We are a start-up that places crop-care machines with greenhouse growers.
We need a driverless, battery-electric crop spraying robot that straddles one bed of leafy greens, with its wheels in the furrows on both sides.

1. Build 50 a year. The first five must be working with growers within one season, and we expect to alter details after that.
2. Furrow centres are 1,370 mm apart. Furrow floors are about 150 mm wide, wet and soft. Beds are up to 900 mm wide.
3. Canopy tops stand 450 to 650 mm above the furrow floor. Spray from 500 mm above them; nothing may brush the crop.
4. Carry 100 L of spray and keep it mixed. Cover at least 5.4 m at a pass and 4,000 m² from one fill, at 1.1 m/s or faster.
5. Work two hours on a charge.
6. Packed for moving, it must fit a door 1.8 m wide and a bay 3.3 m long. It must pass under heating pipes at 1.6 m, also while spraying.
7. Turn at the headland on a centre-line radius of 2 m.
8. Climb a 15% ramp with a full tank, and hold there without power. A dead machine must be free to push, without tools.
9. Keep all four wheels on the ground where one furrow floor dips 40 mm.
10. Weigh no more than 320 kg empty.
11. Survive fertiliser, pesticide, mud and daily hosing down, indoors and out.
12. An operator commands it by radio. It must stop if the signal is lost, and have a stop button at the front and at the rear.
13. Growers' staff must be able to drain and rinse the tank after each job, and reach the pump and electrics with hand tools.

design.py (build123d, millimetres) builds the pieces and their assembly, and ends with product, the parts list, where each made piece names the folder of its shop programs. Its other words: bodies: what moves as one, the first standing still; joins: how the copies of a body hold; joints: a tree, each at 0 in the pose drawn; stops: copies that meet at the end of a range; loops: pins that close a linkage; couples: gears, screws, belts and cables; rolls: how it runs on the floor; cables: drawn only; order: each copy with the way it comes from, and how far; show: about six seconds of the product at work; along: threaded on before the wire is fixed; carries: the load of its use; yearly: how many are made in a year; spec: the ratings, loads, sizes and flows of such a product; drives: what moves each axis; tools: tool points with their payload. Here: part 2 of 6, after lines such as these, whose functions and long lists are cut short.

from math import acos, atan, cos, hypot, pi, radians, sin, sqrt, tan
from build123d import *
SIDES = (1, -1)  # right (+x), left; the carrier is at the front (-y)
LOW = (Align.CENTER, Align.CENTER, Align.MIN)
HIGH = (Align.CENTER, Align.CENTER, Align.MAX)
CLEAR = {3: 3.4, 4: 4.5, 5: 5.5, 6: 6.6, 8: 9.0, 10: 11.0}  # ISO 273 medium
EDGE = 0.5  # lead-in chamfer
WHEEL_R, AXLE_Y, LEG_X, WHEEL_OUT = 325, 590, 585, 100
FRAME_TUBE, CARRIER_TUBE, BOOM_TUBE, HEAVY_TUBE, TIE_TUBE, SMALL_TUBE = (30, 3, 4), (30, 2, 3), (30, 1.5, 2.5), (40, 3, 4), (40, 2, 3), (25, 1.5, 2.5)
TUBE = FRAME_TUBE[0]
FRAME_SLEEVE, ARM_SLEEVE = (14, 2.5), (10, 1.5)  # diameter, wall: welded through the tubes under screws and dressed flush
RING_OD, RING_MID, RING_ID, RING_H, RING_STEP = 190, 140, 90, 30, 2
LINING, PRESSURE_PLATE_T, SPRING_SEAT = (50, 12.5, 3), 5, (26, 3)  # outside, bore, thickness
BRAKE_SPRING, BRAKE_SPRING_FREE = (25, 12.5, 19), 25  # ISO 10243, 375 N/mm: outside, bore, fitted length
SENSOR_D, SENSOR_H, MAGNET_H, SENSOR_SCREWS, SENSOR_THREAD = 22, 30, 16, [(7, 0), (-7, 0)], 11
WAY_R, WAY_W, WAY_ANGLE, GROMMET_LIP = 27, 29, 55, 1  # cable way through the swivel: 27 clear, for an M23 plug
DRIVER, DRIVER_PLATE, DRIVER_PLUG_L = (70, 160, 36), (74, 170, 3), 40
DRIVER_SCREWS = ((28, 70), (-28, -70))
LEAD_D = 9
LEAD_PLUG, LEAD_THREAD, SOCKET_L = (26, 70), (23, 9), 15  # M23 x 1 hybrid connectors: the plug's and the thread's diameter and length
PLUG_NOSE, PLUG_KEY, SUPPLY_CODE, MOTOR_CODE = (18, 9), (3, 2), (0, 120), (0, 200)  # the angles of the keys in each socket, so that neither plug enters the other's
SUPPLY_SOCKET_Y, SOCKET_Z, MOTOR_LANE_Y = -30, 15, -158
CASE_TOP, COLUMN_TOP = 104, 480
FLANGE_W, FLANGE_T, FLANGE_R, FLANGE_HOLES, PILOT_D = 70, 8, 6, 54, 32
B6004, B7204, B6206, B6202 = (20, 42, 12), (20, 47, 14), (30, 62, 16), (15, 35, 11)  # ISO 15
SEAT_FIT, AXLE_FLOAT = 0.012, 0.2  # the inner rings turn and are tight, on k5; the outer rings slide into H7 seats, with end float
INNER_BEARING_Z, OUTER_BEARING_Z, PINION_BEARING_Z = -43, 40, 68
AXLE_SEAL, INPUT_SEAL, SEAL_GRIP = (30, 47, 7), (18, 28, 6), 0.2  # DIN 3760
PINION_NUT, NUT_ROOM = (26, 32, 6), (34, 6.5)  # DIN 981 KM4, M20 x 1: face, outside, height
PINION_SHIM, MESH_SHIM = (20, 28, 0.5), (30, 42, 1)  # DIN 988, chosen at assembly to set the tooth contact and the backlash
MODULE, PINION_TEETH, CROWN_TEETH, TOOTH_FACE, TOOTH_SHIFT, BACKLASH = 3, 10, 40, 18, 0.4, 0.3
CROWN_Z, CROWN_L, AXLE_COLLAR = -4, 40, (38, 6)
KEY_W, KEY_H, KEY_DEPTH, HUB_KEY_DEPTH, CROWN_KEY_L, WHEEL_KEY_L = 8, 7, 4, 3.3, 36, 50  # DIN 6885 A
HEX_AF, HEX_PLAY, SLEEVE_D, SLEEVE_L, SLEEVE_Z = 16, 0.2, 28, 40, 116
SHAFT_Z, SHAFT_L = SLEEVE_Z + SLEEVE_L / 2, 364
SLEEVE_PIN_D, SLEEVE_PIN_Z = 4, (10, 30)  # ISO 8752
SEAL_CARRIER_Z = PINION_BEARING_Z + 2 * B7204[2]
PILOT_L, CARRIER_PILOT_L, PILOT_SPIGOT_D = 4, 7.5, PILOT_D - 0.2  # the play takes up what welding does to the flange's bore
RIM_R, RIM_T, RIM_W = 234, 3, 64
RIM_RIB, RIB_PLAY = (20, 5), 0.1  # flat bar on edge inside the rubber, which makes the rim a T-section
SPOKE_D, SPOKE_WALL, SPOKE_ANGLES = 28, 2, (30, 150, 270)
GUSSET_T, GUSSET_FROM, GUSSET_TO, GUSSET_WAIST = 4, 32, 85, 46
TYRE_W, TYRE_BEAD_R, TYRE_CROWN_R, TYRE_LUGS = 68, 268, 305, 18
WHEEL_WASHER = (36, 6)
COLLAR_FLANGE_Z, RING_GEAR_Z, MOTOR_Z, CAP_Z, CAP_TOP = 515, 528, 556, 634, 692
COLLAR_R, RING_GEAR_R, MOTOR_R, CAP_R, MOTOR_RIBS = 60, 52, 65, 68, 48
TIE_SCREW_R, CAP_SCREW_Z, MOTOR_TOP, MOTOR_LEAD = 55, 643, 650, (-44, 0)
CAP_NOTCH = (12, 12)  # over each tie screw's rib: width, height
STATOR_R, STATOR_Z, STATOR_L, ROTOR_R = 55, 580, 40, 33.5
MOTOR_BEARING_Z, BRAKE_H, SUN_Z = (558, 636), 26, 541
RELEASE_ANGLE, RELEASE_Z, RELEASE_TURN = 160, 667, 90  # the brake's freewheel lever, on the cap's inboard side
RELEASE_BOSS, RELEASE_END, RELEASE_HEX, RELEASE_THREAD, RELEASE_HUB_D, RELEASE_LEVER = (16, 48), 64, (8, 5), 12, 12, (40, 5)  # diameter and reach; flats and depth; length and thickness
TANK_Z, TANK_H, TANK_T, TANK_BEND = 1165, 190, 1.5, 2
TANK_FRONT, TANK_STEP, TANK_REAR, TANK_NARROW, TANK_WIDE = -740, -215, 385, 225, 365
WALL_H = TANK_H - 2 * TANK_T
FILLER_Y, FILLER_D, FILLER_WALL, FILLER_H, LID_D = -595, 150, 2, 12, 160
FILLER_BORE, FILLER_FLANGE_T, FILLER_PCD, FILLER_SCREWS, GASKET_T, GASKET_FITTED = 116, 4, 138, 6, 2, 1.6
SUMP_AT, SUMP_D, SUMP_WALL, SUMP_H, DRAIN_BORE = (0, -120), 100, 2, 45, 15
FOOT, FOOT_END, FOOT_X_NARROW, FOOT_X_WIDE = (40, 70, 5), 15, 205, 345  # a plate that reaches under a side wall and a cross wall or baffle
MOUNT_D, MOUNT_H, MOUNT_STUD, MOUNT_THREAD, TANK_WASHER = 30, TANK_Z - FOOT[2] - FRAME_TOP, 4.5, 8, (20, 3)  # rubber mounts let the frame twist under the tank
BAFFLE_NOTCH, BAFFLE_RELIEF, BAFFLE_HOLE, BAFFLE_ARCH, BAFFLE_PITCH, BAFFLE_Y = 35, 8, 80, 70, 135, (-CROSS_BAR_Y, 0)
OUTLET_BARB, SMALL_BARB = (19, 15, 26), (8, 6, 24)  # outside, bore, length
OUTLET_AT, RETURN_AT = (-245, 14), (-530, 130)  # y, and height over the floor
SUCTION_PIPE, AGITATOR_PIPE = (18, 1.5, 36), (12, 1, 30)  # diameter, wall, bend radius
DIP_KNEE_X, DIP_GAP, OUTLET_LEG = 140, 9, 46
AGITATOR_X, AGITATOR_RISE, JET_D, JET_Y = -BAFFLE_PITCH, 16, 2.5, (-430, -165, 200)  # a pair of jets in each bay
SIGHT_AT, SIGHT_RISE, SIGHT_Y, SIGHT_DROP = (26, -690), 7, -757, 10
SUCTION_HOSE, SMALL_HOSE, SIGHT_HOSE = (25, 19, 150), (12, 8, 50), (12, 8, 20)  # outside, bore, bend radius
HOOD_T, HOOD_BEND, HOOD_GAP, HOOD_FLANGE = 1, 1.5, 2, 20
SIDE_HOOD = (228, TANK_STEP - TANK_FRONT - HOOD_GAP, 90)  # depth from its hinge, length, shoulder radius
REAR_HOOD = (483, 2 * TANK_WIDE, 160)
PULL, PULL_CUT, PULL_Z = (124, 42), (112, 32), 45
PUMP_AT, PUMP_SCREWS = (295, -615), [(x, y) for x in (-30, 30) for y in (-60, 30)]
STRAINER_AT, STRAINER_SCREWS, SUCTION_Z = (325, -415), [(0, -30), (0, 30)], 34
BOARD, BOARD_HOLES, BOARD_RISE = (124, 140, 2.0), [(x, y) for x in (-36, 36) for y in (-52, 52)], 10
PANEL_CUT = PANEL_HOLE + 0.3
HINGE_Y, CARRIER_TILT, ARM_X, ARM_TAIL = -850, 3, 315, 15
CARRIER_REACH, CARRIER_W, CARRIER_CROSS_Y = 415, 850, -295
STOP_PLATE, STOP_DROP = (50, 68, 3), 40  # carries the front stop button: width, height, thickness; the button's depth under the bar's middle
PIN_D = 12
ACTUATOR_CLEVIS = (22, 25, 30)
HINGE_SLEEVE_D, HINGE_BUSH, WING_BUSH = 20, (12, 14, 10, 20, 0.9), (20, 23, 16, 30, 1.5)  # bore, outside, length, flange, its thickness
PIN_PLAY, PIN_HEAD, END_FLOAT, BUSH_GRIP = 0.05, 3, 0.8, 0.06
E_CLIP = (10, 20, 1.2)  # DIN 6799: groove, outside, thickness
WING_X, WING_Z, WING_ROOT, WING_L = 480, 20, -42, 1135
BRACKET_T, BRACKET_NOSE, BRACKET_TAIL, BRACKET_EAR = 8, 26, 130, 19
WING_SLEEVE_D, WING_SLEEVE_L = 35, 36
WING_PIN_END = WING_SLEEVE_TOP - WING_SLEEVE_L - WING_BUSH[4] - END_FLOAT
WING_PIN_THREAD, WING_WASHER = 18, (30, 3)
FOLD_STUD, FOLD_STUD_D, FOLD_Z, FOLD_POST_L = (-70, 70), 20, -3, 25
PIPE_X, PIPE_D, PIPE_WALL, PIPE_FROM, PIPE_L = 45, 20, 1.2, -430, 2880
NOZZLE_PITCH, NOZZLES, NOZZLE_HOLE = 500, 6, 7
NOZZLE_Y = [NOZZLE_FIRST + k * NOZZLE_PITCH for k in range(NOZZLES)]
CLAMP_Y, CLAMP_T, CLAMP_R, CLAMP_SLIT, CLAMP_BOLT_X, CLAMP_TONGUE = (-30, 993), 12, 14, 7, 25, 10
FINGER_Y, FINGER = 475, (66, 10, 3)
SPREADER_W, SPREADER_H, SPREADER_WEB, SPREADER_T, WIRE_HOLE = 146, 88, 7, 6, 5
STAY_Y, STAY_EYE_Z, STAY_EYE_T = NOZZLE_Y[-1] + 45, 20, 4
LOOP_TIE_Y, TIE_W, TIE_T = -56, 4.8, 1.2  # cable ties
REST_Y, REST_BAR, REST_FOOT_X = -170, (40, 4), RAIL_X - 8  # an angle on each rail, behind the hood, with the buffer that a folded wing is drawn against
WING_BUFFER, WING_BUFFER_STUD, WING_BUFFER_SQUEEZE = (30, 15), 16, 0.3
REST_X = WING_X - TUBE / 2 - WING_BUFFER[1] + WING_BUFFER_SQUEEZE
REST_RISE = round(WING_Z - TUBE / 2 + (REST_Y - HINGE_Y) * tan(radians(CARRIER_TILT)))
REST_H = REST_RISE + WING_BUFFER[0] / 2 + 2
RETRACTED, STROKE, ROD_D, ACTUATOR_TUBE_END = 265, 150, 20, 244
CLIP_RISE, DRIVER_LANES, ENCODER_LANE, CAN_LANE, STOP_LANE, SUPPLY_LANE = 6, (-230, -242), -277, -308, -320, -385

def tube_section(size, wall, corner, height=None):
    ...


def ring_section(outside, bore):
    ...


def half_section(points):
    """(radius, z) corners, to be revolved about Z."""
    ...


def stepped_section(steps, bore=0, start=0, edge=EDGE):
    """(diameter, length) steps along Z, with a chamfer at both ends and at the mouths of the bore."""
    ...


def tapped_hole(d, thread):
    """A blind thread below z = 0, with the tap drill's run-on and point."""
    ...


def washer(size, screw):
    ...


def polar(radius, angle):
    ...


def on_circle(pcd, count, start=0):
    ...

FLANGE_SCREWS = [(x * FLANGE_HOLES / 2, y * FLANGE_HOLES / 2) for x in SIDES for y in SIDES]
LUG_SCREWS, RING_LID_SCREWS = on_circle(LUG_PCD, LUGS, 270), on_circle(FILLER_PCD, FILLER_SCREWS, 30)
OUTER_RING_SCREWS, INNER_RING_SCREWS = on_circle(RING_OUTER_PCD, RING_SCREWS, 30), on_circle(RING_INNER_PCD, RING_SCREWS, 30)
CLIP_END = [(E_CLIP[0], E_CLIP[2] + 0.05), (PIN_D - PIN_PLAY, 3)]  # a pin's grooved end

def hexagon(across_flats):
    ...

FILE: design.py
def make_wheel_gusset():
    def beside_spoke(along):
        return Vector(along, -SPOKE_D / 2).rotate(Axis.Z, 60)

    inner, outer = beside_spoke(GUSSET_FROM), beside_spoke(GUSSET_TO)
    tip = outer + Vector(0, -4).rotate(Axis.Z, 60)
    with BuildPart() as gusset:
        with BuildSketch():
            with BuildLine():
                Polyline(tip, outer, inner, (inner.X, -inner.Y), (outer.X, -outer.Y), (tip.X, -tip.Y))
                ThreePointArc((tip.X, -tip.Y), (GUSSET_WAIST, 0), tip)
            make_face()
        extrude(amount=GUSSET_T, dir=(0, 0, 1))
    return gusset.part


def make_wheel_rim():
    with BuildPart() as rim:
        extrude(ring_section(2 * (RIM_R + RIM_T), 2 * RIM_R), RIM_W / 2, both=True)
    return rim.part


RIB_FOOT = RIM_R + RIM_T + RIB_PLAY
RIB_TOP = RIB_FOOT + RIM_RIB[0]


def make_rim_rib():
    with BuildPart() as rib:
        extrude(ring_section(2 * RIB_TOP, 2 * RIB_FOOT), RIM_RIB[1] / 2, both=True)
    return rib.part


def make_wheel_washer():
    return washer(WHEEL_WASHER, 10)


# ---------------------------------------------------------------- tank and hoods

TANK_CORNERS = [(TANK_NARROW, TANK_FRONT), (TANK_NARROW, TANK_STEP), (TANK_WIDE, TANK_STEP), (TANK_WIDE, TANK_REAR)]


def tank_plan():
    with BuildSketch() as plan:
        Polygon(*TANK_CORNERS, *[(-x, y) for x, y in reversed(TANK_CORNERS)], align=None)
        inner = [v for v in plan.vertices() if abs(abs(v.X) - TANK_NARROW) + abs(v.Y - TANK_STEP) < 1e-6]
        fillet([v for v in plan.vertices() if v not in inner], TANK_BEND + TANK_T)
        fillet([v for v in plan.vertices() if abs(abs(v.X) - TANK_NARROW) + abs(v.Y - TANK_STEP) < 1e-6], TANK_BEND)
    return plan.sketch


def make_tank_top():
    with BuildPart() as top:
        extrude(tank_plan(), TANK_T)
        with Locations((0, FILLER_Y)):
            Hole(FILLER_D / 2 - FILLER_WALL / 2)
    return top.part


def make_tank_floor():
    with BuildPart() as floor:
        extrude(tank_plan(), TANK_T)
        with Locations(SIGHT_AT):
            Hole(SMALL_BARB[1] / 2)
        with Locations(SUMP_AT):
            Hole(SUMP_D / 2 - SUMP_WALL)
    return floor.part


def make_sump_wall():
    with BuildPart() as wall:
        extrude(ring_section(SUMP_D, SUMP_D - 2 * SUMP_WALL), SUMP_H)
    return wall.part


def make_sump_floor():
    with BuildPart() as floor:
        extrude(ring_section(SUMP_D, DRAIN_BORE), TANK_T)
    return floor.part


# The tank's pipes: x and y as the tank lies, z from its floor.
WALL_IN, DIP_END = TANK_NARROW - TANK_T, DIP_GAP - SUMP_H - TANK_T
DIP_PATH = [Vector(WALL_IN, *OUTLET_AT), Vector(DIP_KNEE_X, *OUTLET_AT), Vector(*SUMP_AT, OUTLET_AT[1]), Vector(*SUMP_AT, DIP_END)]
OUTLET_PATH = [Vector(TANK_NARROW, *OUTLET_AT), Vector(STRAINER_AT[0], *OUTLET_AT), Vector(STRAINER_AT[0], OUTLET_AT[0] - OUTLET_LEG, OUTLET_AT[1])]
AGITATOR_PATH = [Vector(WALL_IN, *RETURN_AT), Vector(AGITATOR_X, *RETURN_AT), Vector(AGITATOR_X, RETURN_AT[0], AGITATOR_RISE), Vector(AGITATOR_X, TANK_REAR - TANK_T, AGITATOR_RISE)]


def bent_pipe(size, corners):
    d, wall, radius = size
    with BuildPart() as pipe:
        with BuildLine() as path:
            FilletPolyline(*corners, radius=radius)
        sweep(Plane(corners[0], z_dir=corners[1] - corners[0]) * ring_section(d, d - 2 * wall), path.line)
    return pipe.part


def make_dip_pipe():  # draws from the bottom of the sump
    return bent_pipe(SUCTION_PIPE, DIP_PATH)


def make_outlet_bend():  # brings the outlet in line with the strainer
    return bent_pipe(SUCTION_PIPE, OUTLET_PATH)


def make_agitator_pipe():  # leads the regulator's overflow along the floor; the rear wall closes its end
    with BuildPart() as pipe:
        add(bent_pipe(AGITATOR_PIPE, AGITATOR_PATH))
        with Locations(Plane.YZ.offset(AGITATOR_X)), Locations(*[(y, AGITATOR_RISE) for y in JET_Y]):
            Cylinder(JET_D / 2, 2 * AGITATOR_PIPE[0], mode=Mode.SUBTRACT)
    return pipe.part


def wall_line(side):
    """The middle of the sheet of one half of the tank's wall, from the front seam to the rear one."""
    h = TANK_T / 2
    line = [(0, TANK_FRONT + h), (TANK_NARROW - h, TANK_FRONT + h), (TANK_NARROW - h, TANK_STEP + h), (TANK_WIDE - h, TANK_STEP + h), (TANK_WIDE - h, TANK_REAR - h), (0, TANK_REAR - h)]
    return [(side * x, y) for x, y in line]


WALL_PORTS = [(*OUTLET_AT, OUTLET_BARB[1]), (*RETURN_AT, SMALL_BARB[0] + 0.1)]


def tank_wall(side, ports=()):
    with BuildPart() as wall:
        with BuildSketch():
            with BuildLine():
                FilletPolyline(*wall_line(side), radius=TANK_BEND + TANK_T / 2)
            trace(line_width=TANK_T)
        extrude(amount=WALL_H, dir=(0, 0, 1))
        for y, z, d in ports:
            with Locations(Plane.YZ.offset(side * TANK_NARROW)), Locations((y, z)):
                Cylinder(d / 2, 4 * TANK_T, mode=Mode.SUBTRACT)
    return wall.part


def make_right_tank_wall():
    return tank_wall(1, WALL_PORTS)


def make_left_tank_wall():
    return tank_wall(-1)


def baffle(half_width, holes):
    """From wall to wall, standing over the feet; the arches let the liquid pass, and the upper notches the air."""
    with BuildPart() as sheet:
        with BuildSketch() as plate:
            Rectangle(2 * (half_width - TANK_T), WALL_H)
            chamfer(plate.vertices().group_by(Axis.Y)[-1], BAFFLE_NOTCH)
            chamfer(plate.vertices().group_by(Axis.Y)[0], BAFFLE_RELIEF)
            with Locations((0, -WALL_H / 2)), GridLocations(BAFFLE_PITCH, 0, holes, 1):
                Circle(BAFFLE_ARCH / 2, mode=Mode.SUBTRACT)
            with GridLocations(BAFFLE_PITCH, 0, holes, 1):
                Circle(BAFFLE_HOLE / 2, mode=Mode.SUBTRACT)
        extrude(amount=TANK_T)
    return sheet.part


def make_narrow_baffle():
    return baffle(TANK_NARROW, 3)


def make_wide_baffle():
    return baffle(TANK_WIDE, 5)


def make_filler_neck():
    with BuildPart() as neck:
        extrude(ring_section(FILLER_D, FILLER_D - 2 * FILLER_WALL), FILLER_H)
        with Locations(Plane.XZ), Locations((0, SIGHT_RISE)):
            Cylinder(SMALL_BARB[1] / 2, FILLER_D, align=LOW, mode=Mode.SUBTRACT)
    return neck.part


def make_filler_flange():
    with BuildPart() as flange:
        extrude(ring_section(FILLER_D, FILLER_BORE), FILLER_FLANGE_T)
        with Locations(*RING_LID_SCREWS):
            Hole(2)
    return flange.part


def make_tank_foot():
    with BuildPart() as foot:
        with BuildSketch():
            with Locations((0, FOOT[1] / 2 - FOOT_END)):
                RectangleRounded(*FOOT[:2], 6)
        extrude(amount=FOOT[2])
        Hole(3)
    return foot.part


def make_tank_washer():
    return washer(TANK_WASHER, 6)


def barb(d, bore, length):
    """A weld-on hose tail with one bead."""
    with BuildPart() as tail:
        revolve(half_section([(bore / 2, 0), (d / 2, 0), (d / 2, length - 7), (d / 2 + 0.6, length - 5), (d / 2 - 0.3, length), (bore / 2, length)]), Axis.Z)
    return tail.part


def make_outlet_barb():  # for 19 mm suction hose
    return barb(*OUTLET_BARB)


def make_small_barb():  # for 8 mm hose
    return barb(*SMALL_BARB)


def hood_line(size):
    """Corners of the middle of a hood's sheet: x from its hinge, z from its lower edge."""
    h = HOOD_T / 2
    return [(h, TANK_H - HOOD_FLANGE), (h, TANK_H - h), (size[0] - h, TANK_H - h), (size[0] - h, 0)]


def hood_skin(size, pull=False):
    depth, length, shoulder = size
    with BuildPart() as skin:
        with BuildSketch(Plane.XZ):
            with BuildLine() as line:
                Polyline(*hood_line(size))
                top = line.vertices().group_by(Axis.Y)[-1].sort_by(Axis.X)
                fillet(top[0], HOOD_BEND + HOOD_T / 2)
                fillet(line.vertices().group_by(Axis.Y)[-1].sort_by(Axis.X)[-1], shoulder - HOOD_T / 2)
            trace(line_width=HOOD_T)
        extrude(amount=length / 2 - HOOD_T, both=True)
        if pull:
            with BuildSketch(Plane.YZ.offset(depth)):
                with Locations((0, PULL_Z)):
                    RectangleRounded(*PULL_CUT, 2)
            extrude(amount=-HOOD_T, mode=Mode.SUBTRACT)
    return skin.part


def hood_end(size):
    with BuildPart() as end:
        with BuildSketch() as plate:
            Rectangle(size[0], TANK_H, align=Align.MIN)
            fillet(plate.vertices().group_by(Axis.Y)[-1].sort_by(Axis.X)[0], HOOD_BEND + HOOD_T)
            fillet(plate.vertices().group_by(Axis.Y)[-1].sort_by(Axis.X)[-1], size[2])
        extrude(amount=HOOD_T)
    return end.part


def make_side_hood_skin():
    return hood_skin(SIDE_HOOD, pull=True)


def make_side_hood_end():
    return hood_end(SIDE_HOOD)


def make_rear_hood_skin():
    return hood_skin(REAR_HOOD)


def make_rear_hood_end():
    return hood_end(REAR_HOOD)


# ---------------------------------------------------------------- carrier and wings

CARRIER_ARM_END = TUBE / 2 - CARRIER_REACH
CARRIER_CROSS_L = ARM_X + TUBE / 2
CARRIER_STUB_L = CARRIER_CROSS_Y + CARRIER_REACH - TUBE


def make_carrier_bar():
    with BuildPart() as bar:
        extrude(Plane.YZ * tube_section(*CARRIER_TUBE), CARRIER_W / 2, both=True)
    return bar.part


def make_carrier_arm():
    with BuildPart() as arm:
        extrude(Plane.XZ.offset(-ARM_TAIL) * tube_section(*CARRIER_TUBE), ARM_TAIL - CARRIER_ARM_END)
        with Locations(Plane.YZ):
            Hole(HINGE_SLEEVE_D / 2)
    return arm.part


def make_carrier_cross():
    with BuildPart() as cross:
        extrude(Plane.YZ * tube_section(*CARRIER_TUBE), CARRIER_CROSS_L)
    return cross.part


def make_carrier_stub():
    with BuildPart() as stub:
        extrude(Plane.XZ * tube_section(*CARRIER_TUBE), CARRIER_STUB_L)
    return stub.part


def make_stop_plate():  # welded to the front of the carrier's bar; its origin is the button's axis
    width, height, t = STOP_PLATE
    with BuildPart() as plate:
        with BuildSketch():
            with Locations((0, height / 2 - 20)):
                RectangleRounded(width, height, 5)
            Circle(PANEL_CUT / 2, mode=Mode.SUBTRACT)
        extrude(amount=t)
    return plate.part


def make_hinge_sleeve():
    with BuildPart() as sleeve:
        revolve(stepped_section([(HINGE_SLEEVE_D - 0.1, TUBE)], HINGE_BUSH[1], -TUBE / 2, 0.3), Axis.Z)
    return sleeve.part


def make_wing_bracket():  # hangs under the end of the carrier's bar
    x, y = FOLD_STUD
    with BuildPart() as bracket:
        with BuildSketch():
            Polygon((0, -TUBE / 2), (0, BRACKET_NOSE), (x + BRACKET_EAR, y), (x - BRACKET_EAR, y), (-BRACKET_TAIL, TUBE / 2), (-BRACKET_TAIL, -TUBE / 2), align=None)
            Circle(BRACKET_NOSE)
            Circle(WING_SLEEVE_D / 2 + 0.1, mode=Mode.SUBTRACT)
            with Locations(FOLD_STUD):
                Circle(BRACKET_EAR)
                Circle(FOLD_STUD_D / 2 + 0.1, mode=Mode.SUBTRACT)
        extrude(amount=BRACKET_T)
    return bracket.part


def make_wing_sleeve():
    with BuildPart() as sleeve:
        revolve(stepped_section([(WING_SLEEVE_D, WING_SLEEVE_L)], WING_BUSH[1]), Axis.Z)
    return sleeve.part


BRACKET_Z = -TUBE / 2 - BRACKET_T
STUD_GRIP = ACTUATOR_CLEVIS[0]
STUD_SHOULDER = FOLD_Z - STUD_GRIP / 2


def make_fold_stud():
    with BuildPart() as stud:
        revolve(stepped_section([(FOLD_STUD_D, STUD_SHOULDER - BRACKET_Z), (PIN_D - PIN_PLAY, STUD_GRIP), *CLIP_END], start=BRACKET_Z), Axis.Z)
    return stud.part


def make_wing_arm():
    with BuildPart() as arm:
        extrude(Plane.XZ.offset(-WING_L) * tube_section(*BOOM_TUBE), WING_L - WING_ROOT)
        Hole(WING_BUSH[0] / 2)
        with Locations(*[(0, y) for y in CLAMP_Y]):
            Hole(ARM_SLEEVE[0] / 2)
    return arm.part


def rest_line():
    """Corners of the middle of the rest's sheet: x as the right one stands, z from the rail's top."""
    h = REST_BAR[1] / 2
    return [(REST_FOOT_X, h), (REST_X - h, h), (REST_X - h, REST_H)]


REST_BEND = 1.5 * REST_BAR[1]


def make_wing_rest():
    width, t = REST_BAR
    with BuildPart() as rest:
        with BuildSketch(Plane.XZ):
            with BuildLine():
                FilletPolyline(*rest_line(), radius=REST_BEND + t / 2)
            trace(line_width=t)
        extrude(amount=width / 2, both=True)
        with Locations(Plane.YZ.offset(REST_X)), Locations((0, REST_RISE)):
            Hole(CLEAR[8] / 2)
    return rest.part


def make_fold_post():  # hangs under the wing's arm, behind the actuator's clevis
    with BuildPart() as post:
        extrude(tube_section(*BOOM_TUBE), FOLD_POST_L)
    return post.part


def make_wing_pin():
    length = WING_Z + TUBE / 2 - WING_PIN_END
    with BuildPart() as pin:
        revolve(stepped_section([(WING_BUSH[0] - PIN_PLAY, length)], start=-length), Axis.Z)
        add(tapped_hole(8, WING_PIN_THREAD), mode=Mode.SUBTRACT)
    return pin.part


def make_wing_washer():
    return washer(WING_WASHER, 8)


SPREADER_EYES = [(s * SPREADER_W / 2, SPREADER_H) for s in SIDES]


def make_stay_spreader():  # a V that also closes the arm's end; cut from plate
    half = TUBE / 2
    with BuildPart() as spreader:
        with BuildSketch():
            Rectangle(TUBE, TUBE)
            for x, y in SPREADER_EYES:
                SlotCenterPoint(((x + x / SPREADER_W * TUBE / 2) / 2, (y + half - 4) / 2), (x, y), SPREADER_WEB)
            with Locations((0, SPREADER_H)):
                Rectangle(SPREADER_W, SPREADER_WEB - 2)
            with Locations(*SPREADER_EYES):
                Circle(SPREADER_WEB)
                Circle(WIRE_HOLE / 2, mode=Mode.SUBTRACT)
        extrude(amount=SPREADER_T)
    return spreader.part


def make_pipe_finger():
    with BuildPart() as finger:
        with BuildSketch():
            SlotOverall(*FINGER[:2])
        extrude(amount=FINGER[2])
    return finger.part


def make_boom_pipe():
    with BuildPart() as pipe:
        extrude(Plane.XZ.offset(-PIPE_FROM - PIPE_L) * ring_section(PIPE_D, PIPE_D - 2 * PIPE_WALL), PIPE_L)
        with Locations(*[(0, y) for y in NOZZLE_Y]):
            Cylinder(NOZZLE_HOLE / 2, PIPE_D, align=HIGH, mode=Mode.SUBTRACT)
    return pipe.part


def make_stay_eye():
    with BuildPart() as eye:
        with BuildSketch():
            Circle(PIPE_D / 2 + STAY_EYE_T)
            with Locations((0, STAY_EYE_Z)):
                Circle(SPREADER_WEB + 1)
                Circle(WIRE_HOLE / 2 + 1, mode=Mode.SUBTRACT)
            Circle(PIPE_D / 2 + 0.1, mode=Mode.SUBTRACT)
        extrude(amount=STAY_EYE_T)
    return eye.part


CLAMP_UNDER = -TUBE / 2 - CLAMP_TONGUE


def clamp_outline():
    """A slit collar with a tongue that is screwed under the wing's arm: x from the arm's middle, y up."""
    half = TUBE / 2
    with BuildSketch() as outline:
        Polygon((-10, -half), (-10, CLAMP_UNDER), (CLAMP_BOLT_X + 8, CLAMP_UNDER), (PIPE_X, -CLAMP_R), (PIPE_X, CLAMP_R), (half + 2, CLAMP_R), (half + 2, 0), (half + 0.3, -CLAMP_SLIT / 2), (half + 0.3, -half), align=None)
        with Locations((PIPE_X, 0)):
            Circle(CLAMP_R)
            Circle(PIPE_D / 2 + 0.1, mode=Mode.SUBTRACT)
            Rectangle(PIPE_X, CLAMP_SLIT, align=(Align.MAX, Align.CENTER), mode=Mode.SUBTRACT)
    return outline.sketch


def make_pipe_clamp():
    with BuildPart() as clamp:
        extrude(clamp_outline(), CLAMP_T / 2, both=True)
        with Locations(Plane.XZ):
            Hole(3)
            with Locations((CLAMP_BOLT_X, 0)):
                Hole(CLEAR[5] / 2)
    return clamp.part


def make_controller_board():
    with BuildPart() as board:
        with BuildSketch():
            Rectangle(*BOARD[:2])
            with Locations(*BOARD_HOLES):
                Circle(1.6, mode=Mode.SUBTRACT)
        extrude(amount=BOARD[2])
    return board.part


# ---------------------------------------------------------------- bought: fasteners, bearings, seals


def revolved(points):
    with BuildPart() as piece:
        revolve(half_section(points), Axis.Z)
    return piece.part


def ring(outside, bore, height):
    with BuildPart() as piece:
        extrude(ring_section(outside, bore), height)
    return piece.part


def make_cap_screw(d, length):  # ISO 4762
    head, key = {3: (5.5, 2.5), 4: (7, 3), 5: (8.5, 4), 6: (10, 5), 8: (13, 6)}[d]
    with BuildPart() as screw:
        Cylinder(head / 2, d, align=LOW)
        Cylinder(d / 2, length, align=HIGH)
        extrude(Plane.XY.offset(d) * hexagon(key), -d / 2, mode=Mode.SUBTRACT)
    return screw.part


def make_button_screw(d, length):  # ISO 7380
    head, height, key = {4: (7.6, 2.2, 2.5), 8: (14, 4.4, 5), 10: (17.5, 5.5, 6)}[d]
    with BuildPart() as screw:
        revolve(half_section([(0, -length), (d / 2, -length), (d / 2, 0), (head / 2, 0), (head / 2, 0.15 * height), (0.4 * head, 0.6 * height), (0.22 * head, height), (0, height)]), Axis.Z)
        extrude(Plane.XY.offset(height) * hexagon(key), -height / 2, mode=Mode.SUBTRACT)
    return screw.part


def make_hex_bolt(d, length):  # ISO 4017
    flats, height = {8: (13, 5.3), 10: (16, 6.4)}[d]
    with BuildPart() as bolt:
        extrude(hexagon(flats), height)
        Cylinder(d / 2, length, align=HIGH)
    return bolt.part


def make_lock_nut(d):  # ISO 7040
    flats, body, height = {5: (8, 4.7, 6.2), 8: (13, 6.8, 9.2), 10: (16, 8.4, 11.4)}[d]
    with BuildPart() as nut:
        extrude(hexagon(flats), body)
        Cylinder(flats / 2 - 0.5, height, align=LOW)
        Hole(d / 2)
    return nut.part


def make_tank_mount():  # a rubber bobbin between two bonded steel ends, with a stud above and a nut below
    with BuildPart() as mount:
        Cylinder(MOUNT_D / 2, MOUNT_H, align=LOW)
        Cylinder(3, MOUNT_H + MOUNT_STUD, align=LOW)
        Cylinder(3, MOUNT_THREAD, align=LOW, mode=Mode.SUBTRACT)
    return mount.part


def make_wing_buffer():  # rubber on a steel base with a stud
    with BuildPart() as buffer:
        Cylinder(WING_BUFFER[0] / 2, WING_BUFFER[1], align=LOW)
        fillet(buffer.edges().group_by(Axis.Z)[-1], 3)
        Cylinder(4, WING_BUFFER_STUD, align=HIGH)
    return buffer.part


def make_oil_plug():  # ISO 4026 M10 x 10
    with BuildPart() as plug:
        Cylinder(5, 10, align=HIGH)
        extrude(hexagon(5), -4, mode=Mode.SUBTRACT)
    return plug.part


def make_pinion_nut():  # clamps the inner rings face to face, which gives the pair its preload
    face, outside, height = PINION_NUT
    with BuildPart() as nut:
        revolve(half_section([(B7204[0] / 2, 0), (face / 2, 0), (outside / 2, 1.5), (outside / 2, height), (B7204[0] / 2, height)]), Axis.Z)
        with PolarLocations(outside / 2, 4):
            Box(4, 4, height, align=LOW, mode=Mode.SUBTRACT)
    return nut.part

def make_shim_ring(size):
    return ring(size[1], size[0] + 0.1, size[2])


def make_e_clip():
    groove, outside, thickness = E_CLIP
    with BuildPart() as clip:
        extrude(ring_section(outside, groove), thickness)
        Box(outside, 0.85 * groove, 4 * thickness, align=(Align.MIN, Align.CENTER, Align.CENTER), mode=Mode.SUBTRACT)
    return clip.part


def make_key(length):
    with BuildPart() as key:
        with BuildSketch(Plane.YZ):
            SlotOverall(length, KEY_W, rotation=90)
        extrude(amount=KEY_H)
    return key.part


def make_spring_pin():
    return ring(SLEEVE_PIN_D, SLEEVE_PIN_D - 1.6, SLEEVE_D - 2)


def ball_track(size, play=0):
    """The line between a bearing's rings; the balls count with the inner one."""
    bore, outside, width = size
    r, ball = (bore + 0.32 * (outside - bore)) / 2 + play, 0.15 * (outside - bore)
    return [(r, 0), (r, (width - ball) / 2), (r + ball / 2, width / 2), (r, (width + ball) / 2), (r, width)]


def make_inner_ring(size):
    return revolved([(size[0] / 2, size[2]), (size[0] / 2, 0), *ball_track(size)])


def make_outer_ring(size):
    return revolved([(size[1] / 2, size[2]), (size[1] / 2, 0), *ball_track(size, 0.03)])


def make_lip_seal(size):
    """As it is before it is fitted: tight on the shaft and in its seat."""
    bore, outside, width = size[0] / 2 - SEAL_GRIP, (size[1] + SEAL_GRIP) / 2, size[2]
    return revolved([(outside, 0), (outside, width), (bore, width), (bore, 1), (bore + 1.2, 1), (bore + 1.2, width - 1.5), (outside - 1.2, width - 1.5), (outside - 1.2, 0)])


def make_o_ring(size):
    with BuildPart() as seal:
        Torus(sum(size) / 2, size[1] / 2)
    return seal.part


def make_flanged_bush(size):
    """The flange lies above z = 0."""
    bore, outside, length, flange, t = size
    r = (outside + BUSH_GRIP) / 2
    return revolved([(bore / 2, t - length), (r, t - length), (r, 0), (flange / 2, 0), (flange / 2, t), (bore / 2, t)])


def make_grommet(hole, t):
    """A rubber U-section that lines a hole in a plate t thick, which lies on z = 0."""
    with BuildPart() as grommet:
        extrude(hole(), t)
        for z in (-GROMMET_LIP, t):
            extrude(Plane.XY.offset(z) * hole(GROMMET_LIP), GROMMET_LIP)
        extrude(hole(-GROMMET_LIP), 2 * t + GROMMET_LIP, both=True, mode=Mode.SUBTRACT)
    return grommet.part


def make_cable_clip(bore, rise=CLIP_RISE):
    """It stands on z = 0, and its cable runs along Y."""
    with BuildPart() as clip:
        with BuildSketch(Plane.XZ):
            Rectangle(11.5, 1.5, align=(Align.CENTER, Align.MIN))
            Rectangle(4, rise, align=(Align.CENTER, Align.MIN))
            with Locations((0, rise)):
                Circle(bore / 2 + 1.2)
                Circle(bore / 2, mode=Mode.SUBTRACT)
                Rectangle(bore / 3, bore, align=(Align.CENTER, Align.MIN), mode=Mode.SUBTRACT)
        extrude(amount=7, both=True)
    return clip.part


def make_cable_tie(inside):
    """inside: the outline that it is drawn tight round."""
    with BuildPart() as tie:
        with BuildSketch(Plane.XZ):
            add(inside)
            offset(amount=TIE_T)
            add(inside, mode=Mode.SUBTRACT)
        extrude(amount=TIE_W / 2, both=True)
    return tie.part


def arm_bundle():
    """A carrier arm with the hose and the lead under it."""
    half, under = TUBE / 2, -TUBE / 2 - SMALL_HOSE[0]
    with BuildSketch() as bundle:
        Polygon((half, half), (-half, half), (-half, -half), (-4, under), (4, under), (half, -half), align=None)
        fillet(bundle.vertices(), CARRIER_TUBE[2])
    return bundle.sketch


def harness_bundle():
    """The frame's front bar with three leads side by side under it."""
    half, under = TUBE / 2, -TUBE / 2 - 6.5
    with BuildSketch() as bundle:
        Polygon((half, half), (-half, half), (-half, -half), (-10, under), (10, under), (half, -half), align=None)
        fillet(bundle.vertices(), FRAME_TUBE[2])
    return bundle.sketch


def pipe_bundle():
    """The pipe with the two strands of the hose's spare loop under it."""
    with BuildSketch() as bundle:
        with BuildLine():
            Polyline((PIPE_D / 2, 0), (14, -22), (9, -31), (-9, -31), (-14, -22), (-PIPE_D / 2, 0))
            ThreePointArc((-PIPE_D / 2, 0), (0, PIPE_D / 2), (PIPE_D / 2, 0))
        make_face()
    return bundle.sketch


# ---------------------------------------------------------------- bought: the wheel drive

CONE_DISTANCE = MODULE * hypot(PINION_TEETH, CROWN_TEETH) / 2
SMALL_END = 1 - TOOTH_FACE / CONE_DISTANCE
PINION_THREAD = (SEAL_CARRIER_Z - 2, SEAL_CARRIER_Z + PINION_NUT[2])


def bevel_teeth(teeth, mate, shift, first):
    """Straight bevel teeth about Z with their apex at the origin, and the (radius, z) of the root cone's large end."""
    cone, pressure = atan(teeth / mate), radians(20)
    pitch_r = MODULE * teeth / 2 / cos(cone)
    base_r, root_r, tip_r = pitch_r * cos(pressure), pitch_r - MODULE * (1.25 - shift), pitch_r + MODULE * (1 + shift)
    thick = MODULE * (pi / 2 + 2 * shift * tan(pressure)) - BACKLASH / 2

    def flank(r):
        roll = acos(min(base_r / r, 1))
        half = thick / 2 / pitch_r + tan(pressure) - pressure - tan(roll) + roll
        return r * cos(half) - pitch_r, r * sin(half)

    side = [flank(r) for r in (root_r - 1, *(root_r + (tip_r - root_r) * k / 5 for k in range(1, 6)))]
    along, out = Vector(sin(cone), 0, cos(cone)), Vector(cos(cone), 0, -sin(cone))
    with BuildPart() as tooth:
        for k in (1, SMALL_END):
            with BuildSketch(Plane(along * CONE_DISTANCE * k, x_dir=out, z_dir=along)):
                Polygon(*[(k * h, -k * t) for h, t in side], *[(k * h, k * t) for h, t in reversed(side)], align=None)
        loft(ruled=True)
    root = along * CONE_DISTANCE + out * (root_r - pitch_r)
    return [tooth.part.rotate(Axis.Z, first + 360 * k / teeth) for k in range(teeth)], (root.X, root.Z)


def make_crown_gear():
    teeth, (r, z) = bevel_teeth(CROWN_TEETH, PINION_TEETH, -TOOTH_SHIFT, 180 / CROWN_TEETH)
    bore, back = B6206[0] / 2 + SEAT_FIT, CROWN_Z + CROWN_L
    with BuildPart() as gear:
        revolve(half_section([(bore, CROWN_Z), (24, CROWN_Z), (26, 18), (r * SMALL_END - 2, 18), (r * SMALL_END - 0.5, z * SMALL_END - 0.1), (r + 0.4, z + 0.1), (r + 0.4, 25), (26, 28), (24, back), (bore, back)]), Axis.Z)
        add(teeth)
        Box(bore + HUB_KEY_DEPTH, KEY_W, 4 * back, align=(Align.MIN, Align.CENTER, Align.CENTER), mode=Mode.SUBTRACT)
    return gear.part


def make_bevel_pinion():
    teeth, (r, z) = bevel_teeth(PINION_TEETH, CROWN_TEETH, TOOTH_SHIFT, 0)
    journal, tip, shoulder, land = (B7204[0] + SEAT_FIT) / 2, z * SMALL_END - 0.3, PINION_BEARING_Z - PINION_SHIM[2], INPUT_SEAL[0] / 2
    with BuildPart() as pinion:
        revolve(half_section([(0, tip), (r * SMALL_END, tip), (r, z), (r, shoulder), (journal, shoulder), (journal, PINION_THREAD[0]), (B7204[0] / 2, PINION_THREAD[0]), (B7204[0] / 2, PINION_THREAD[1]),
                              (land, PINION_THREAD[1]), (land, SLEEVE_Z), (0, SLEEVE_Z)]), Axis.Z)
        add(teeth)
        with BuildSketch(Plane.XY.offset(SLEEVE_Z)):
            add(hexagon(HEX_AF))
            Circle(land, mode=Mode.INTERSECT)
        extrude(amount=SHAFT_Z - SLEEVE_Z)
        with Locations(Plane.XZ), Locations((0, SLEEVE_Z + SLEEVE_PIN_Z[0])):
            Hole(SLEEVE_PIN_D / 2)
    return pinion.part


def make_tyre():
    half, seat, rib = TYRE_W / 2, RIM_R + RIM_T, RIM_RIB[1] / 2
    flank = [(RIB_TOP, rib), (seat, rib), (seat, half - 3), (TYRE_BEAD_R - 10, half - 3), (TYRE_BEAD_R - 6, half), (TYRE_BEAD_R, half), (TYRE_BEAD_R + 4, half - 3), (TYRE_CROWN_R - 14, half - 7), (TYRE_CROWN_R - 4, half - 16), (TYRE_CROWN_R, 6)]
    with BuildPart() as lug:
        for r, thick, width, skew in ((TYRE_BEAD_R + 1, 46, 34, 0), (TYRE_CROWN_R - 3, 34, 40, 12), (WHEEL_R + 2, 16, 38, 20)):
            with BuildSketch(Plane.YZ.offset(r)):
                Polygon((-thick / 2 - skew / 2, half - width), (thick / 2 - skew / 2, half - width), (0.4 * thick + skew / 2, half - 0.5), (-0.4 * thick + skew / 2, half - 0.5), align=None)
        loft(ruled=True)
        revolve(half_section([(0, -half), (WHEEL_R - 13, -half), (WHEEL_R, -half / 3), (WHEEL_R, half / 3), (WHEEL_R - 13, half), (0, half)]), Axis.Z, mode=Mode.INTERSECT)
    with BuildPart() as tyre:
        revolve(half_section([*[(r, -z) for r, z in flank], *reversed(flank)]), Axis.Z)
        with PolarLocations(0, TYRE_LUGS):
            add(lug.part)
        with PolarLocations(0, TYRE_LUGS, 180 / TYRE_LUGS):
            add(lug.part.mirror(Plane.XY))
    return tyre.part


TIE_SCREWS = on_circle(2 * TIE_SCREW_R, 4, 45)
COLLAR_FOOT, COLLAR_THREAD = 12, 16


def make_reducer_collar():
    foot = COLUMN_TOP + COLLAR_FOOT
    with BuildPart() as collar:
        with BuildSketch(Plane.XY.offset(COLUMN_TOP)):
            RectangleRounded(FLANGE_W, FLANGE_W, FLANGE_R)
        extrude(amount=COLLAR_FOOT)
        revolve(half_section([(0, COLUMN_TOP - PILOT_L), (PILOT_SPIGOT_D / 2, COLUMN_TOP - PILOT_L), (PILOT_SPIGOT_D / 2, foot), (30, foot), (45, COLLAR_FLANGE_Z), (COLLAR_R - 1, COLLAR_FLANGE_Z), (COLLAR_R - 1, COLLAR_FLANGE_Z + 5), (COLLAR_R, COLLAR_FLANGE_Z + 6), (COLLAR_R, RING_GEAR_Z), (0, RING_GEAR_Z)]), Axis.Z)
        for k in range(8):
            with BuildSketch(Plane.XZ.rotated((0, 0, 22.5 + 45 * k))):
                Polygon((25, foot), (36, foot), (COLLAR_R - 4, COLLAR_FLANGE_Z), (25, COLLAR_FLANGE_Z), align=None)
            extrude(amount=2, both=True)
        with Locations((0, 0, foot)), Locations(*FLANGE_SCREWS):  # a boss at each corner, up to the round flange
            Cone(7, 8, COLLAR_FLANGE_Z - foot, align=LOW)
        revolve(half_section([(0, COLUMN_TOP - PILOT_L), (12.55, COLUMN_TOP - PILOT_L), (12.55, COLLAR_FLANGE_Z + 3), (42, COLLAR_FLANGE_Z + 3), (42, RING_GEAR_Z), (0, RING_GEAR_Z)]), Axis.Z, mode=Mode.SUBTRACT)
        with Locations((0, 0, COLUMN_TOP)), Locations(*FLANGE_SCREWS):
            Cylinder(4, COLLAR_THREAD, align=LOW, mode=Mode.SUBTRACT)
        with Locations((0, 0, RING_GEAR_Z)), Locations(*TIE_SCREWS):
            Hole(CLEAR[5] / 2)
    return collar.part


def make_reducer_ring():
    return revolved([(42, RING_GEAR_Z), (RING_GEAR_R, RING_GEAR_Z), (RING_GEAR_R, MOTOR_Z), (42, MOTOR_Z)])


def make_reducer_output():  # the planet carrier, with a hexagon socket
    bottom, disc = COLUMN_TOP - 2, COLLAR_FLANGE_Z + 3.1
    with BuildPart() as output:
        revolve(half_section([(0, bottom), (12.5, bottom), (12.5, disc), (41, disc), (41, MOTOR_Z - 2), (12.1, MOTOR_Z - 2), (12.1, SUN_Z - 0.1), (0, SUN_Z - 0.1)]), Axis.Z)
        extrude(Plane.XY.offset(bottom) * hexagon(HEX_AF + HEX_PLAY), SHAFT_Z + SHAFT_L + 2 - bottom, mode=Mode.SUBTRACT)
    return output.part


def motor_shaft_end():
    with BuildSketch(Plane.XY.offset(SUN_Z + 2)) as section:
        Circle(6)
        Rectangle(10, 12, mode=Mode.INTERSECT)
    return section.sketch


def make_reducer_sun():
    with BuildPart() as sun:
        with Locations((0, 0, SUN_Z)):
            Cylinder(12, MOTOR_Z - 1 - SUN_Z, align=LOW)
        extrude(motor_shaft_end(), 20, mode=Mode.SUBTRACT)
    return sun.part


CAP_SCREW_PLANES = [Plane((*polar(CAP_R, a), CAP_SCREW_Z), z_dir=(*polar(1, a), 0)) for a in (0, 90, 180, 270)]


def make_motor_case():
    low, high, seat = *MOTOR_BEARING_Z, B6202[1] / 2
    with BuildPart() as case:
        revolve(half_section([(0, MOTOR_Z), (MOTOR_R - 2, MOTOR_Z), (MOTOR_R - 1, MOTOR_Z + 6), (MOTOR_R - 4, MOTOR_Z + 6), (MOTOR_R - 4, CAP_Z + 2), (CAP_R - 2, CAP_Z + 2), (CAP_R - 2, MOTOR_TOP), (0, MOTOR_TOP)]), Axis.Z)
        with BuildSketch(Plane.XY.offset(MOTOR_Z + 6)):
            with PolarLocations(MOTOR_R - 3, MOTOR_RIBS, 180 / MOTOR_RIBS):
                Rectangle(6, 3)
            with PolarLocations(MOTOR_R - 4, 4, 45):
                Circle(4.8)
        extrude(amount=CAP_Z + 2 - MOTOR_Z - 6)
        revolve(half_section([(0, MOTOR_Z), (9, MOTOR_Z), (9, low), (seat, low), (seat, low + B6202[2]), (STATOR_R, low + B6202[2]), (STATOR_R, high), (seat, high), (seat, high + B6202[2]), (9, high + B6202[2]), (9, MOTOR_TOP), (0, MOTOR_TOP)]), Axis.Z, mode=Mode.SUBTRACT)
        with Locations((0, 0, MOTOR_Z)), Locations(*TIE_SCREWS):
            Cylinder(2.5, 11, align=LOW, mode=Mode.SUBTRACT)
        with Locations(*CAP_SCREW_PLANES):
            Cylinder(2, 12, align=HIGH, mode=Mode.SUBTRACT)
    return case.part


def make_motor_stator():
    bore, top = ROTOR_R + 0.5, STATOR_Z + STATOR_L
    return revolved([(bore, STATOR_Z), (bore + 3, STATOR_Z), (bore + 5, STATOR_Z - 8), (STATOR_R - 5, STATOR_Z - 8), (STATOR_R - 3, STATOR_Z), (STATOR_R, STATOR_Z), (STATOR_R, top), (STATOR_R - 3, top), (STATOR_R - 5, top + 8), (bore + 5, top + 8), (bore + 3, top), (bore, top)])


def make_motor_rotor():  # with its brake disc
    r, low, top, disc, end = B6202[0] / 2 - 0.02, MOTOR_BEARING_Z[0] + B6202[2] + 0.05, STATOR_Z + STATOR_L, MOTOR_TOP + 3, MOTOR_TOP + BRAKE_H + 4
    high = MOTOR_BEARING_Z[1] - 0.05
    with BuildPart() as rotor:
        revolve(half_section([(0, MOTOR_Z - 1), (r, MOTOR_Z - 1), (r, low), (10, low), (10, STATOR_Z), (ROTOR_R, STATOR_Z), (ROTOR_R, top), (10, top), (10, high), (r, high), (r, disc), (32, disc), (32, disc + 4), (r, disc + 4), (r, end), (0, end)]), Axis.Z)
        extrude(motor_shaft_end(), MOTOR_Z - 1 - SUN_Z - 2)
    return rotor.part


def make_motor_bearing():
    return ring(B6202[1], B6202[0], B6202[2])


RELEASE = Plane((0, 0, RELEASE_Z), x_dir=(0, 0, -1), z_dir=(*polar(1, RELEASE_ANGLE), 0))  # z out along the cam's shaft, x down the lever
CAM_SHAFT, CAM_LOBE = (8, 28), (6, 2, 4, 31)  # diameter and inner end; reach, width, length and inner end


def make_motor_brake():
    z = MOTOR_TOP
    with BuildPart() as brake:
        add(revolved([(9, z), (37, z), (37, z + BRAKE_H), (9, z + BRAKE_H), (9, z + 7.2), (34, z + 7.2), (34, z + 2.8), (9, z + 2.8)]))
        with Locations(RELEASE.offset(RELEASE_BOSS[1])):
            Cylinder(RELEASE_BOSS[0] / 2, RELEASE_BOSS[1] - CAM_SHAFT[1], align=HIGH)
            Cylinder(CAM_SHAFT[0] / 2 + 0.05, RELEASE_BOSS[1] - CAM_SHAFT[1] + 0.1, align=HIGH, mode=Mode.SUBTRACT)
        with BuildSketch(RELEASE.offset(CAM_LOBE[3] - 0.1)):  # the lobe's room
            Circle(CAM_LOBE[0] + 0.3)
            with Locations((-CAM_LOBE[1] / 2, -CAM_LOBE[1] / 2)):
                Rectangle(2 * CAM_LOBE[0], 2 * CAM_LOBE[0], align=Align.MIN, mode=Mode.INTERSECT)
        extrude(amount=CAM_LOBE[2] + 0.2, mode=Mode.SUBTRACT)
    return brake.part


def make_release_cam():  # a quarter turn lifts the brake's armature and goes past centre, so it stays released
    with BuildPart() as cam:
        revolve(stepped_section([(CAM_SHAFT[0], RELEASE_BOSS[1] + 0.1 - CAM_SHAFT[1]), (RELEASE_HUB_D + 2, RELEASE_END - RELEASE_BOSS[1] - 0.1)], start=CAM_SHAFT[1]), Axis.Z)
        with Locations((0, 0, CAM_LOBE[3])):
            Box(*CAM_LOBE[:3], align=(Align.MIN, Align.CENTER, Align.MIN))
        extrude(Plane.XY.offset(RELEASE_END) * hexagon(RELEASE_HEX[0]), -RELEASE_HEX[1], mode=Mode.SUBTRACT)
        with Locations((0, 0, RELEASE_END - RELEASE_HEX[1])):
            Cylinder(2, RELEASE_THREAD, align=HIGH, mode=Mode.SUBTRACT)
    return cam.part


LEVER_FACE = CAP_R + 2 + RELEASE_LEVER[1]


def make_release_lever():
    with BuildPart() as lever:
        with BuildSketch(Plane.XY.offset(LEVER_FACE)):
            SlotCenterPoint((RELEASE_LEVER[0] / 2, 0), (0, 0), RELEASE_HUB_D + 2)
        extrude(amount=-RELEASE_LEVER[1])
        with Locations((0, 0, LEVER_FACE)):
            Cylinder(RELEASE_HUB_D / 2, LEVER_FACE - RELEASE_END, align=HIGH)
        extrude(Plane.XY.offset(RELEASE_END) * hexagon(RELEASE_HEX[0] - 0.1), EDGE - RELEASE_HEX[1])
        Hole(CLEAR[4] / 2, LEVER_FACE)
    return lever.part


def make_motor_encoder():
    z = MOTOR_TOP + BRAKE_H
    return revolved([(9, z), (22, z), (22, z + 10), (0, z + 10), (0, z + 5), (9, z + 5)])


def make_motor_cap():
    with BuildPart() as cap:
        with Locations((0, 0, CAP_Z)):
            Cylinder(CAP_R, CAP_TOP - CAP_Z, align=LOW)
        fillet(cap.edges().group_by(Axis.Z)[-1], 15)
        offset(amount=-2, openings=cap.faces().sort_by(Axis.Z)[0])
        with Locations((*MOTOR_LEAD, CAP_TOP - 1)):
            Cone(9, 7, 5, align=LOW)
            Cylinder(LEAD_D / 2 + 0.25, 12, mode=Mode.SUBTRACT)
        with Locations(*CAP_SCREW_PLANES):
            Cylinder(CLEAR[4] / 2, 6, mode=Mode.SUBTRACT)
        with Locations(RELEASE.offset(CAP_R)):
            Cylinder(RELEASE_HUB_D / 2 + 0.25, 8, mode=Mode.SUBTRACT)
        with Locations((0, 0, CAP_Z)), PolarLocations(CAP_R, 4, 45):
            Box(6, *CAP_NOTCH, align=LOW, mode=Mode.SUBTRACT)
    return cap.part


def slewing_ring(profile, screws, z):
    with BuildPart() as race:
        revolve(half_section(profile), Axis.Z)
        with Locations((0, 0, z)), Locations(*screws):
            Cylinder(4, RING_H - RING_STEP, align=LOW, mode=Mode.SUBTRACT)
    return race.part


def raceway(r):
    return [(r, RING_H / 2 - 4), (r + 4, RING_H / 2), (r, RING_H / 2 + 4)]


def make_slewing_outer_ring():
    r, top = RING_MID / 2 + 0.05, RING_H - RING_STEP
    return slewing_ring([(RING_OD / 2, top), (RING_OD / 2, 0), (r, 0), *raceway(r), (r, top)], OUTER_RING_SCREWS, 0)


def make_slewing_inner_ring():
    r = RING_MID / 2
    return slewing_ring([(RING_ID / 2, RING_H), (RING_ID / 2, RING_STEP), (r, RING_STEP), *raceway(r), (r, RING_H)], INNER_RING_SCREWS, RING_STEP)


UNIT_THREAD = 12


def make_friction_washer():
    return ring(*LINING)


def make_brake_spring():
    return ring(*BRAKE_SPRING)


def make_angle_sensor():
    with BuildPart() as sensor:
        Cylinder(SENSOR_D / 2, SENSOR_H, align=HIGH)
        with Locations(*SENSOR_SCREWS):
            Cylinder(2, SENSOR_THREAD, align=HIGH, mode=Mode.SUBTRACT)
    return sensor.part


def make_angle_magnet():  # it turns 2 mm under the sensor
    with BuildPart() as magnet:
        Cylinder(SENSOR_D / 2, MAGNET_H, align=LOW)
        with Locations(*SENSOR_SCREWS):
            Cylinder(2, SENSOR_THREAD, align=LOW, mode=Mode.SUBTRACT)
    return magnet.part


def mounting_holes(points, d=5):
    """The tapped holes in the base of a bought unit."""
    with BuildPart() as holes:
        with Locations(*points):
            Cylinder(d / 2, UNIT_THREAD + d - 5, align=LOW)
    return holes.part


SUPPLY_SOCKET, MOTOR_SOCKET = (Plane((-DRIVER[0] / 2, y, SOCKET_Z), x_dir=(0, 0, 1), z_dir=(-1, 0, 0)) for y in (SUPPLY_SOCKET_Y, -(DRIVER[1] + DRIVER_PLUG_L) / 2))


def coded_section(code, play=0):
    with BuildSketch() as section:
        Circle(PLUG_NOSE[0] / 2 - play)
        with Locations(*[Rot(0, 0, angle) * Pos(PLUG_NOSE[0] / 2, 0) for angle in code]):
            Rectangle(PLUG_KEY[0] + 2 * play, PLUG_KEY[1] + 2 * play, mode=Mode.SUBTRACT)
    return section.sketch


def lead_socket(code):
    with BuildPart() as socket:
        Cylinder(LEAD_THREAD[0] / 2, SOCKET_L, align=LOW)
        extrude(Plane.XY.offset(SOCKET_L) * coded_section(code), -PLUG_NOSE[1] - 1, mode=Mode.SUBTRACT)
    return socket.part


def make_motor_driver():
    with BuildPart() as driver:
        Box(*DRIVER, align=LOW)
        fillet(driver.edges().filter_by(Axis.Y).group_by(Axis.Z)[-1], 4)
        with Locations((0, 0, DRIVER[2])), GridLocations(8, 0, 7, 1):
            Box(4, DRIVER[1] - 10, 3, align=HIGH, mode=Mode.SUBTRACT)
        add(mounting_holes(DRIVER_SCREWS), mode=Mode.SUBTRACT)
        with Locations(SUPPLY_SOCKET):
            add(lead_socket(SUPPLY_CODE))
    return driver.part


def make_driver_plug():
    with BuildPart() as plug:
        with Locations((0, -(DRIVER[1] + DRIVER_PLUG_L) / 2, 0.5)):
            Box(DRIVER[0], DRIVER_PLUG_L, DRIVER[2], align=LOW)
        fillet(plug.edges().filter_by(Axis.Y).group_by(Axis.Z)[-1], 4)
        with Locations(MOTOR_SOCKET):
            add(lead_socket(MOTOR_CODE))
    return plug.part


def make_lead_plug(code):  # z = 0 is the socket's mouth; the coupling nut turns on the body
    (d, length), (bore, depth) = LEAD_PLUG, LEAD_THREAD
    with BuildPart() as plug:
        revolve(stepped_section([(d, 22), (d - 2, length - 36), (d - 6, 14)], start=-depth), Axis.Z)
        Cylinder(bore / 2, depth, align=HIGH, mode=Mode.SUBTRACT)
        extrude(coded_section(code, 0.1), -PLUG_NOSE[1])
    return plug.part


# ---------------------------------------------------------------- bought: actuators and the spray line

ACTUATOR_MOTOR_Y = 42
ACTUATOR_LEAD = (33, ACTUATOR_MOTOR_Y + 4)


def make_actuator_body(eye, side_lead=False):
    """eye: the plane that its base pin stands on; the maker sets the eye either way."""
    with BuildPart() as body:
        with BuildSketch(eye):
            SlotCenterPoint((10, 0), (0, 0), 2 * PIN_D)
        extrude(amount=ROD_D / 2, both=True)
        with BuildSketch(Plane.YZ.offset(18)):
            SlotCenterPoint((ACTUATOR_MOTOR_Y / 2, 0), (0, 0), 42)
        extrude(amount=30)
        with BuildSketch(Plane.YZ.offset(48)):
            RectangleRounded(41, 38, 8)
        extrude(amount=28)
        with BuildSketch(Plane.YZ.offset(76)):
            RectangleRounded(38, 30, 6)
            with GridLocations(0, 30, 1, 2):
                Rectangle(20, 2, mode=Mode.SUBTRACT)
        extrude(amount=ACTUATOR_TUBE_END - 83)
        with BuildSketch(Plane.YZ.offset(ACTUATOR_TUBE_END)):
            RectangleRounded(40, 33, 7)
        extrude(amount=-7)
        with Locations(Plane.YZ.offset(48)), Locations((ACTUATOR_MOTOR_Y, 0)):
            Cylinder(19, 88, align=LOW)
            Cylinder(15, 91, align=LOW)
            Cylinder(6, 95, align=LOW)
        if side_lead:
            with Locations((*ACTUATOR_LEAD, -18)):  # the lead's grommet
                Cone(4.5, 6.5, 9, align=HIGH)
        with Locations(Plane.YZ.offset(60)):
            Cylinder(ROD_D / 2 + 0.05, ACTUATOR_TUBE_END, align=LOW, mode=Mode.SUBTRACT)
        extrude(Plane((18, ACTUATOR_MOTOR_Y, 0), z_dir=(1, 0, 0)) * hexagon(6), 8, mode=Mode.SUBTRACT)  # a key in this socket winds it by hand
        with Locations(eye):
            Hole(PIN_D / 2)
    return body.part


def make_actuator_rod():
    """Its origin is its pin."""
    with BuildPart() as rod:
        with Locations(Plane.YZ.offset(PIN_D)):
            Cylinder(ROD_D / 2, RETRACTED - 60 + PIN_D, align=HIGH)
        chamfer(rod.edges().sort_by(Axis.X)[-1], 1.5)
        Hole(PIN_D / 2)
    return rod.part


NOZZLE_VALVE_Z, NOZZLE_CAP_Z = -40, -62


def make_nozzle_body():
    """A saddle on the pipe, with a diaphragm check valve. The pipe lies along Y."""
    with BuildPart() as body:
        with BuildSketch(Plane.XZ):
            Circle(16)
            with Locations((-15, 8)):
                RectangleRounded(22, 9, 2)
        extrude(amount=11, both=True)
        with Locations((-21, 0, 12)):  # the head of the saddle's screw
            Cone(4, 3, 3.5, align=LOW)
        Cylinder(8.5, -NOZZLE_CAP_Z + 10, align=HIGH)
        with Locations(Plane.ZX.offset(-13)), Locations((NOZZLE_VALVE_Z, 0)):
            Cone(12, 16, 9, align=LOW)
            with Locations((0, 0, 9)):
                Cylinder(16, 24, align=LOW)
            Cylinder(10, 44, align=LOW)
        with Locations(Plane.XZ):
            Hole(PIPE_D / 2)
        Cylinder(3, 100, align=HIGH, mode=Mode.SUBTRACT)
    return body.part


def make_nozzle_cap():
    with BuildPart() as cap:
        revolve(half_section([(8.5, 0), (14, 0), (14, -12), (11, -13), (10, -20), (5, -20), (4, -23), (0.6, -23), (0.6, -20), (3, -16), (3, -10), (8.5, -10)]), Axis.Z)
        with Locations((0, 0, -1)), PolarLocations(14.5, 2):
            Box(5, 5, 16, align=HIGH)
        with Locations((0, 0, -11)), PolarLocations(10.5, 6, 30):  # grip ribs
            Box(4, 2, 8, align=HIGH)
    return cap.part


def fluted_nut(outside, bore, length, floor=0):
    with BuildPart() as nut:
        with BuildSketch():
            Circle(outside / 2 - 1.5)
            with PolarLocations(outside / 2 - 1.5, 8):
                Circle(1.5)
        extrude(amount=length)
        Cylinder(bore / 2, length - floor, align=LOW, mode=Mode.SUBTRACT)
    return nut.part


def make_check_valve_cap():
    return fluted_nut(29, 20, 14, 3)


ELBOW_Z, ELBOW_PORT, ELBOW_THREAD, PORT_THREAD = 14, 12, (28, 14), (13.16, 8)  # M28 x 2 and G1/4: diameter, length


def make_pipe_nut():
    with BuildPart() as nut:
        add(fluted_nut(38, ELBOW_THREAD[0], 18, 3))
        Hole(PIPE_D / 2 + 0.2)
    return nut.part


def make_pipe_elbow():
    """It slips over the pipe's end at z = 0, and its port looks along +X."""
    with BuildPart() as elbow:
        r, end = ELBOW_THREAD[0] / 2, -8 - ELBOW_THREAD[1]
        revolve(half_section([(PIPE_D / 2, end), (r, end), (r, -8), (16, -8), (16, 2), (12, 4), (12, ELBOW_Z + 7), (9, ELBOW_Z + 10), (0, ELBOW_Z + 10), (0, ELBOW_Z + 5), (5, ELBOW_Z + 5), (5, 0), (PIPE_D / 2, 0)]), Axis.Z)
        with Locations(Plane.YZ.offset(6)), Locations((0, ELBOW_Z)):
            Cylinder(9, ELBOW_PORT - 4, align=LOW)
            Cylinder(4, 20, mode=Mode.SUBTRACT)
            Cylinder(PORT_THREAD[0] / 2, PORT_THREAD[1], align=LOW, mode=Mode.SUBTRACT)
    return elbow.part


def make_push_in_connector():
    with BuildPart() as connector:
        extrude(hexagon(21), 14)
        Cylinder(10, 22, align=LOW)
        Cylinder(PORT_THREAD[0] / 2, PORT_THREAD[1] - 1, align=HIGH)
        Hole(4)
        with Locations((0, 0, 22)):
            Cylinder(6.05, 18, align=HIGH, mode=Mode.SUBTRACT)
            Cylinder(7.5, 6, align=HIGH, mode=Mode.SUBTRACT)
    return connector.part


def make_connector_collet():
    return revolved([(6.05, -6), (7.52, -6), (7.52, 2), (11, 2), (11, 5), (6.05, 5)])


def make_pipe_end_cap():
    return revolved([(PIPE_D / 2, -8), (16, -8), (16, 4), (12, 8), (0, 8), (0, 0), (PIPE_D / 2, 0)])


CAM_BOLT_L = CLAMP_R - CLAMP_UNDER + 9


def make_cam_lever():
    """A quick-release bolt whose lever lies over the pipe. It bears on z = 0."""
    with BuildPart() as lever:
        Cylinder(2.5, CAM_BOLT_L, align=HIGH)
        Cylinder(6.5, 3, align=LOW)
        with BuildSketch(Plane.XZ):
            with Locations((0, 9)):
                Circle(7)
            with BuildLine():
                ThreePointArc((2, 11), (28, 4), (43, -22))
            trace(line_width=5)
        extrude(amount=5.5, both=True)
        with Locations((0, 0, 9)):  # the ends of its pivot pin
            Cylinder(3.5, 13, rotation=(90, 0, 0))
    return lever.part


def make_cam_nut():
    return ring(12, 5, 10)


PUMP_AXIS_Z, PUMP_INLET, PUMP_OUTLET = 48, (STRAINER_AT[0] - PUMP_AT[0], 95, SUCTION_Z), (0, 70, 94)


def make_pump():
    with BuildPart() as pump:
        with Locations((0, -15, 0)):
            Box(80, 115, 14, align=LOW)
        with Locations(Plane.ZX.offset(-100)), Locations((PUMP_AXIS_Z, 0)):
            Cylinder(39, 135, align=LOW)
        with BuildSketch(Plane.ZX.offset(35)):
            with Locations((PUMP_AXIS_Z + 3, 0)):
                RectangleRounded(86, 90, 16)
        extrude(amount=60)
        with Locations(Plane(PUMP_INLET, z_dir=(0, 1, 0))):
            add(barb(*OUTLET_BARB))
            Cylinder(OUTLET_BARB[1] / 2, 30, align=HIGH, mode=Mode.SUBTRACT)
        with Locations(PUMP_OUTLET):
            add(barb(*SMALL_BARB))
            Cylinder(SMALL_BARB[1] / 2, 30, align=HIGH, mode=Mode.SUBTRACT)
        add(mounting_holes(PUMP_SCREWS), mode=Mode.SUBTRACT)
    return pump.part


STRAINER_L = 70
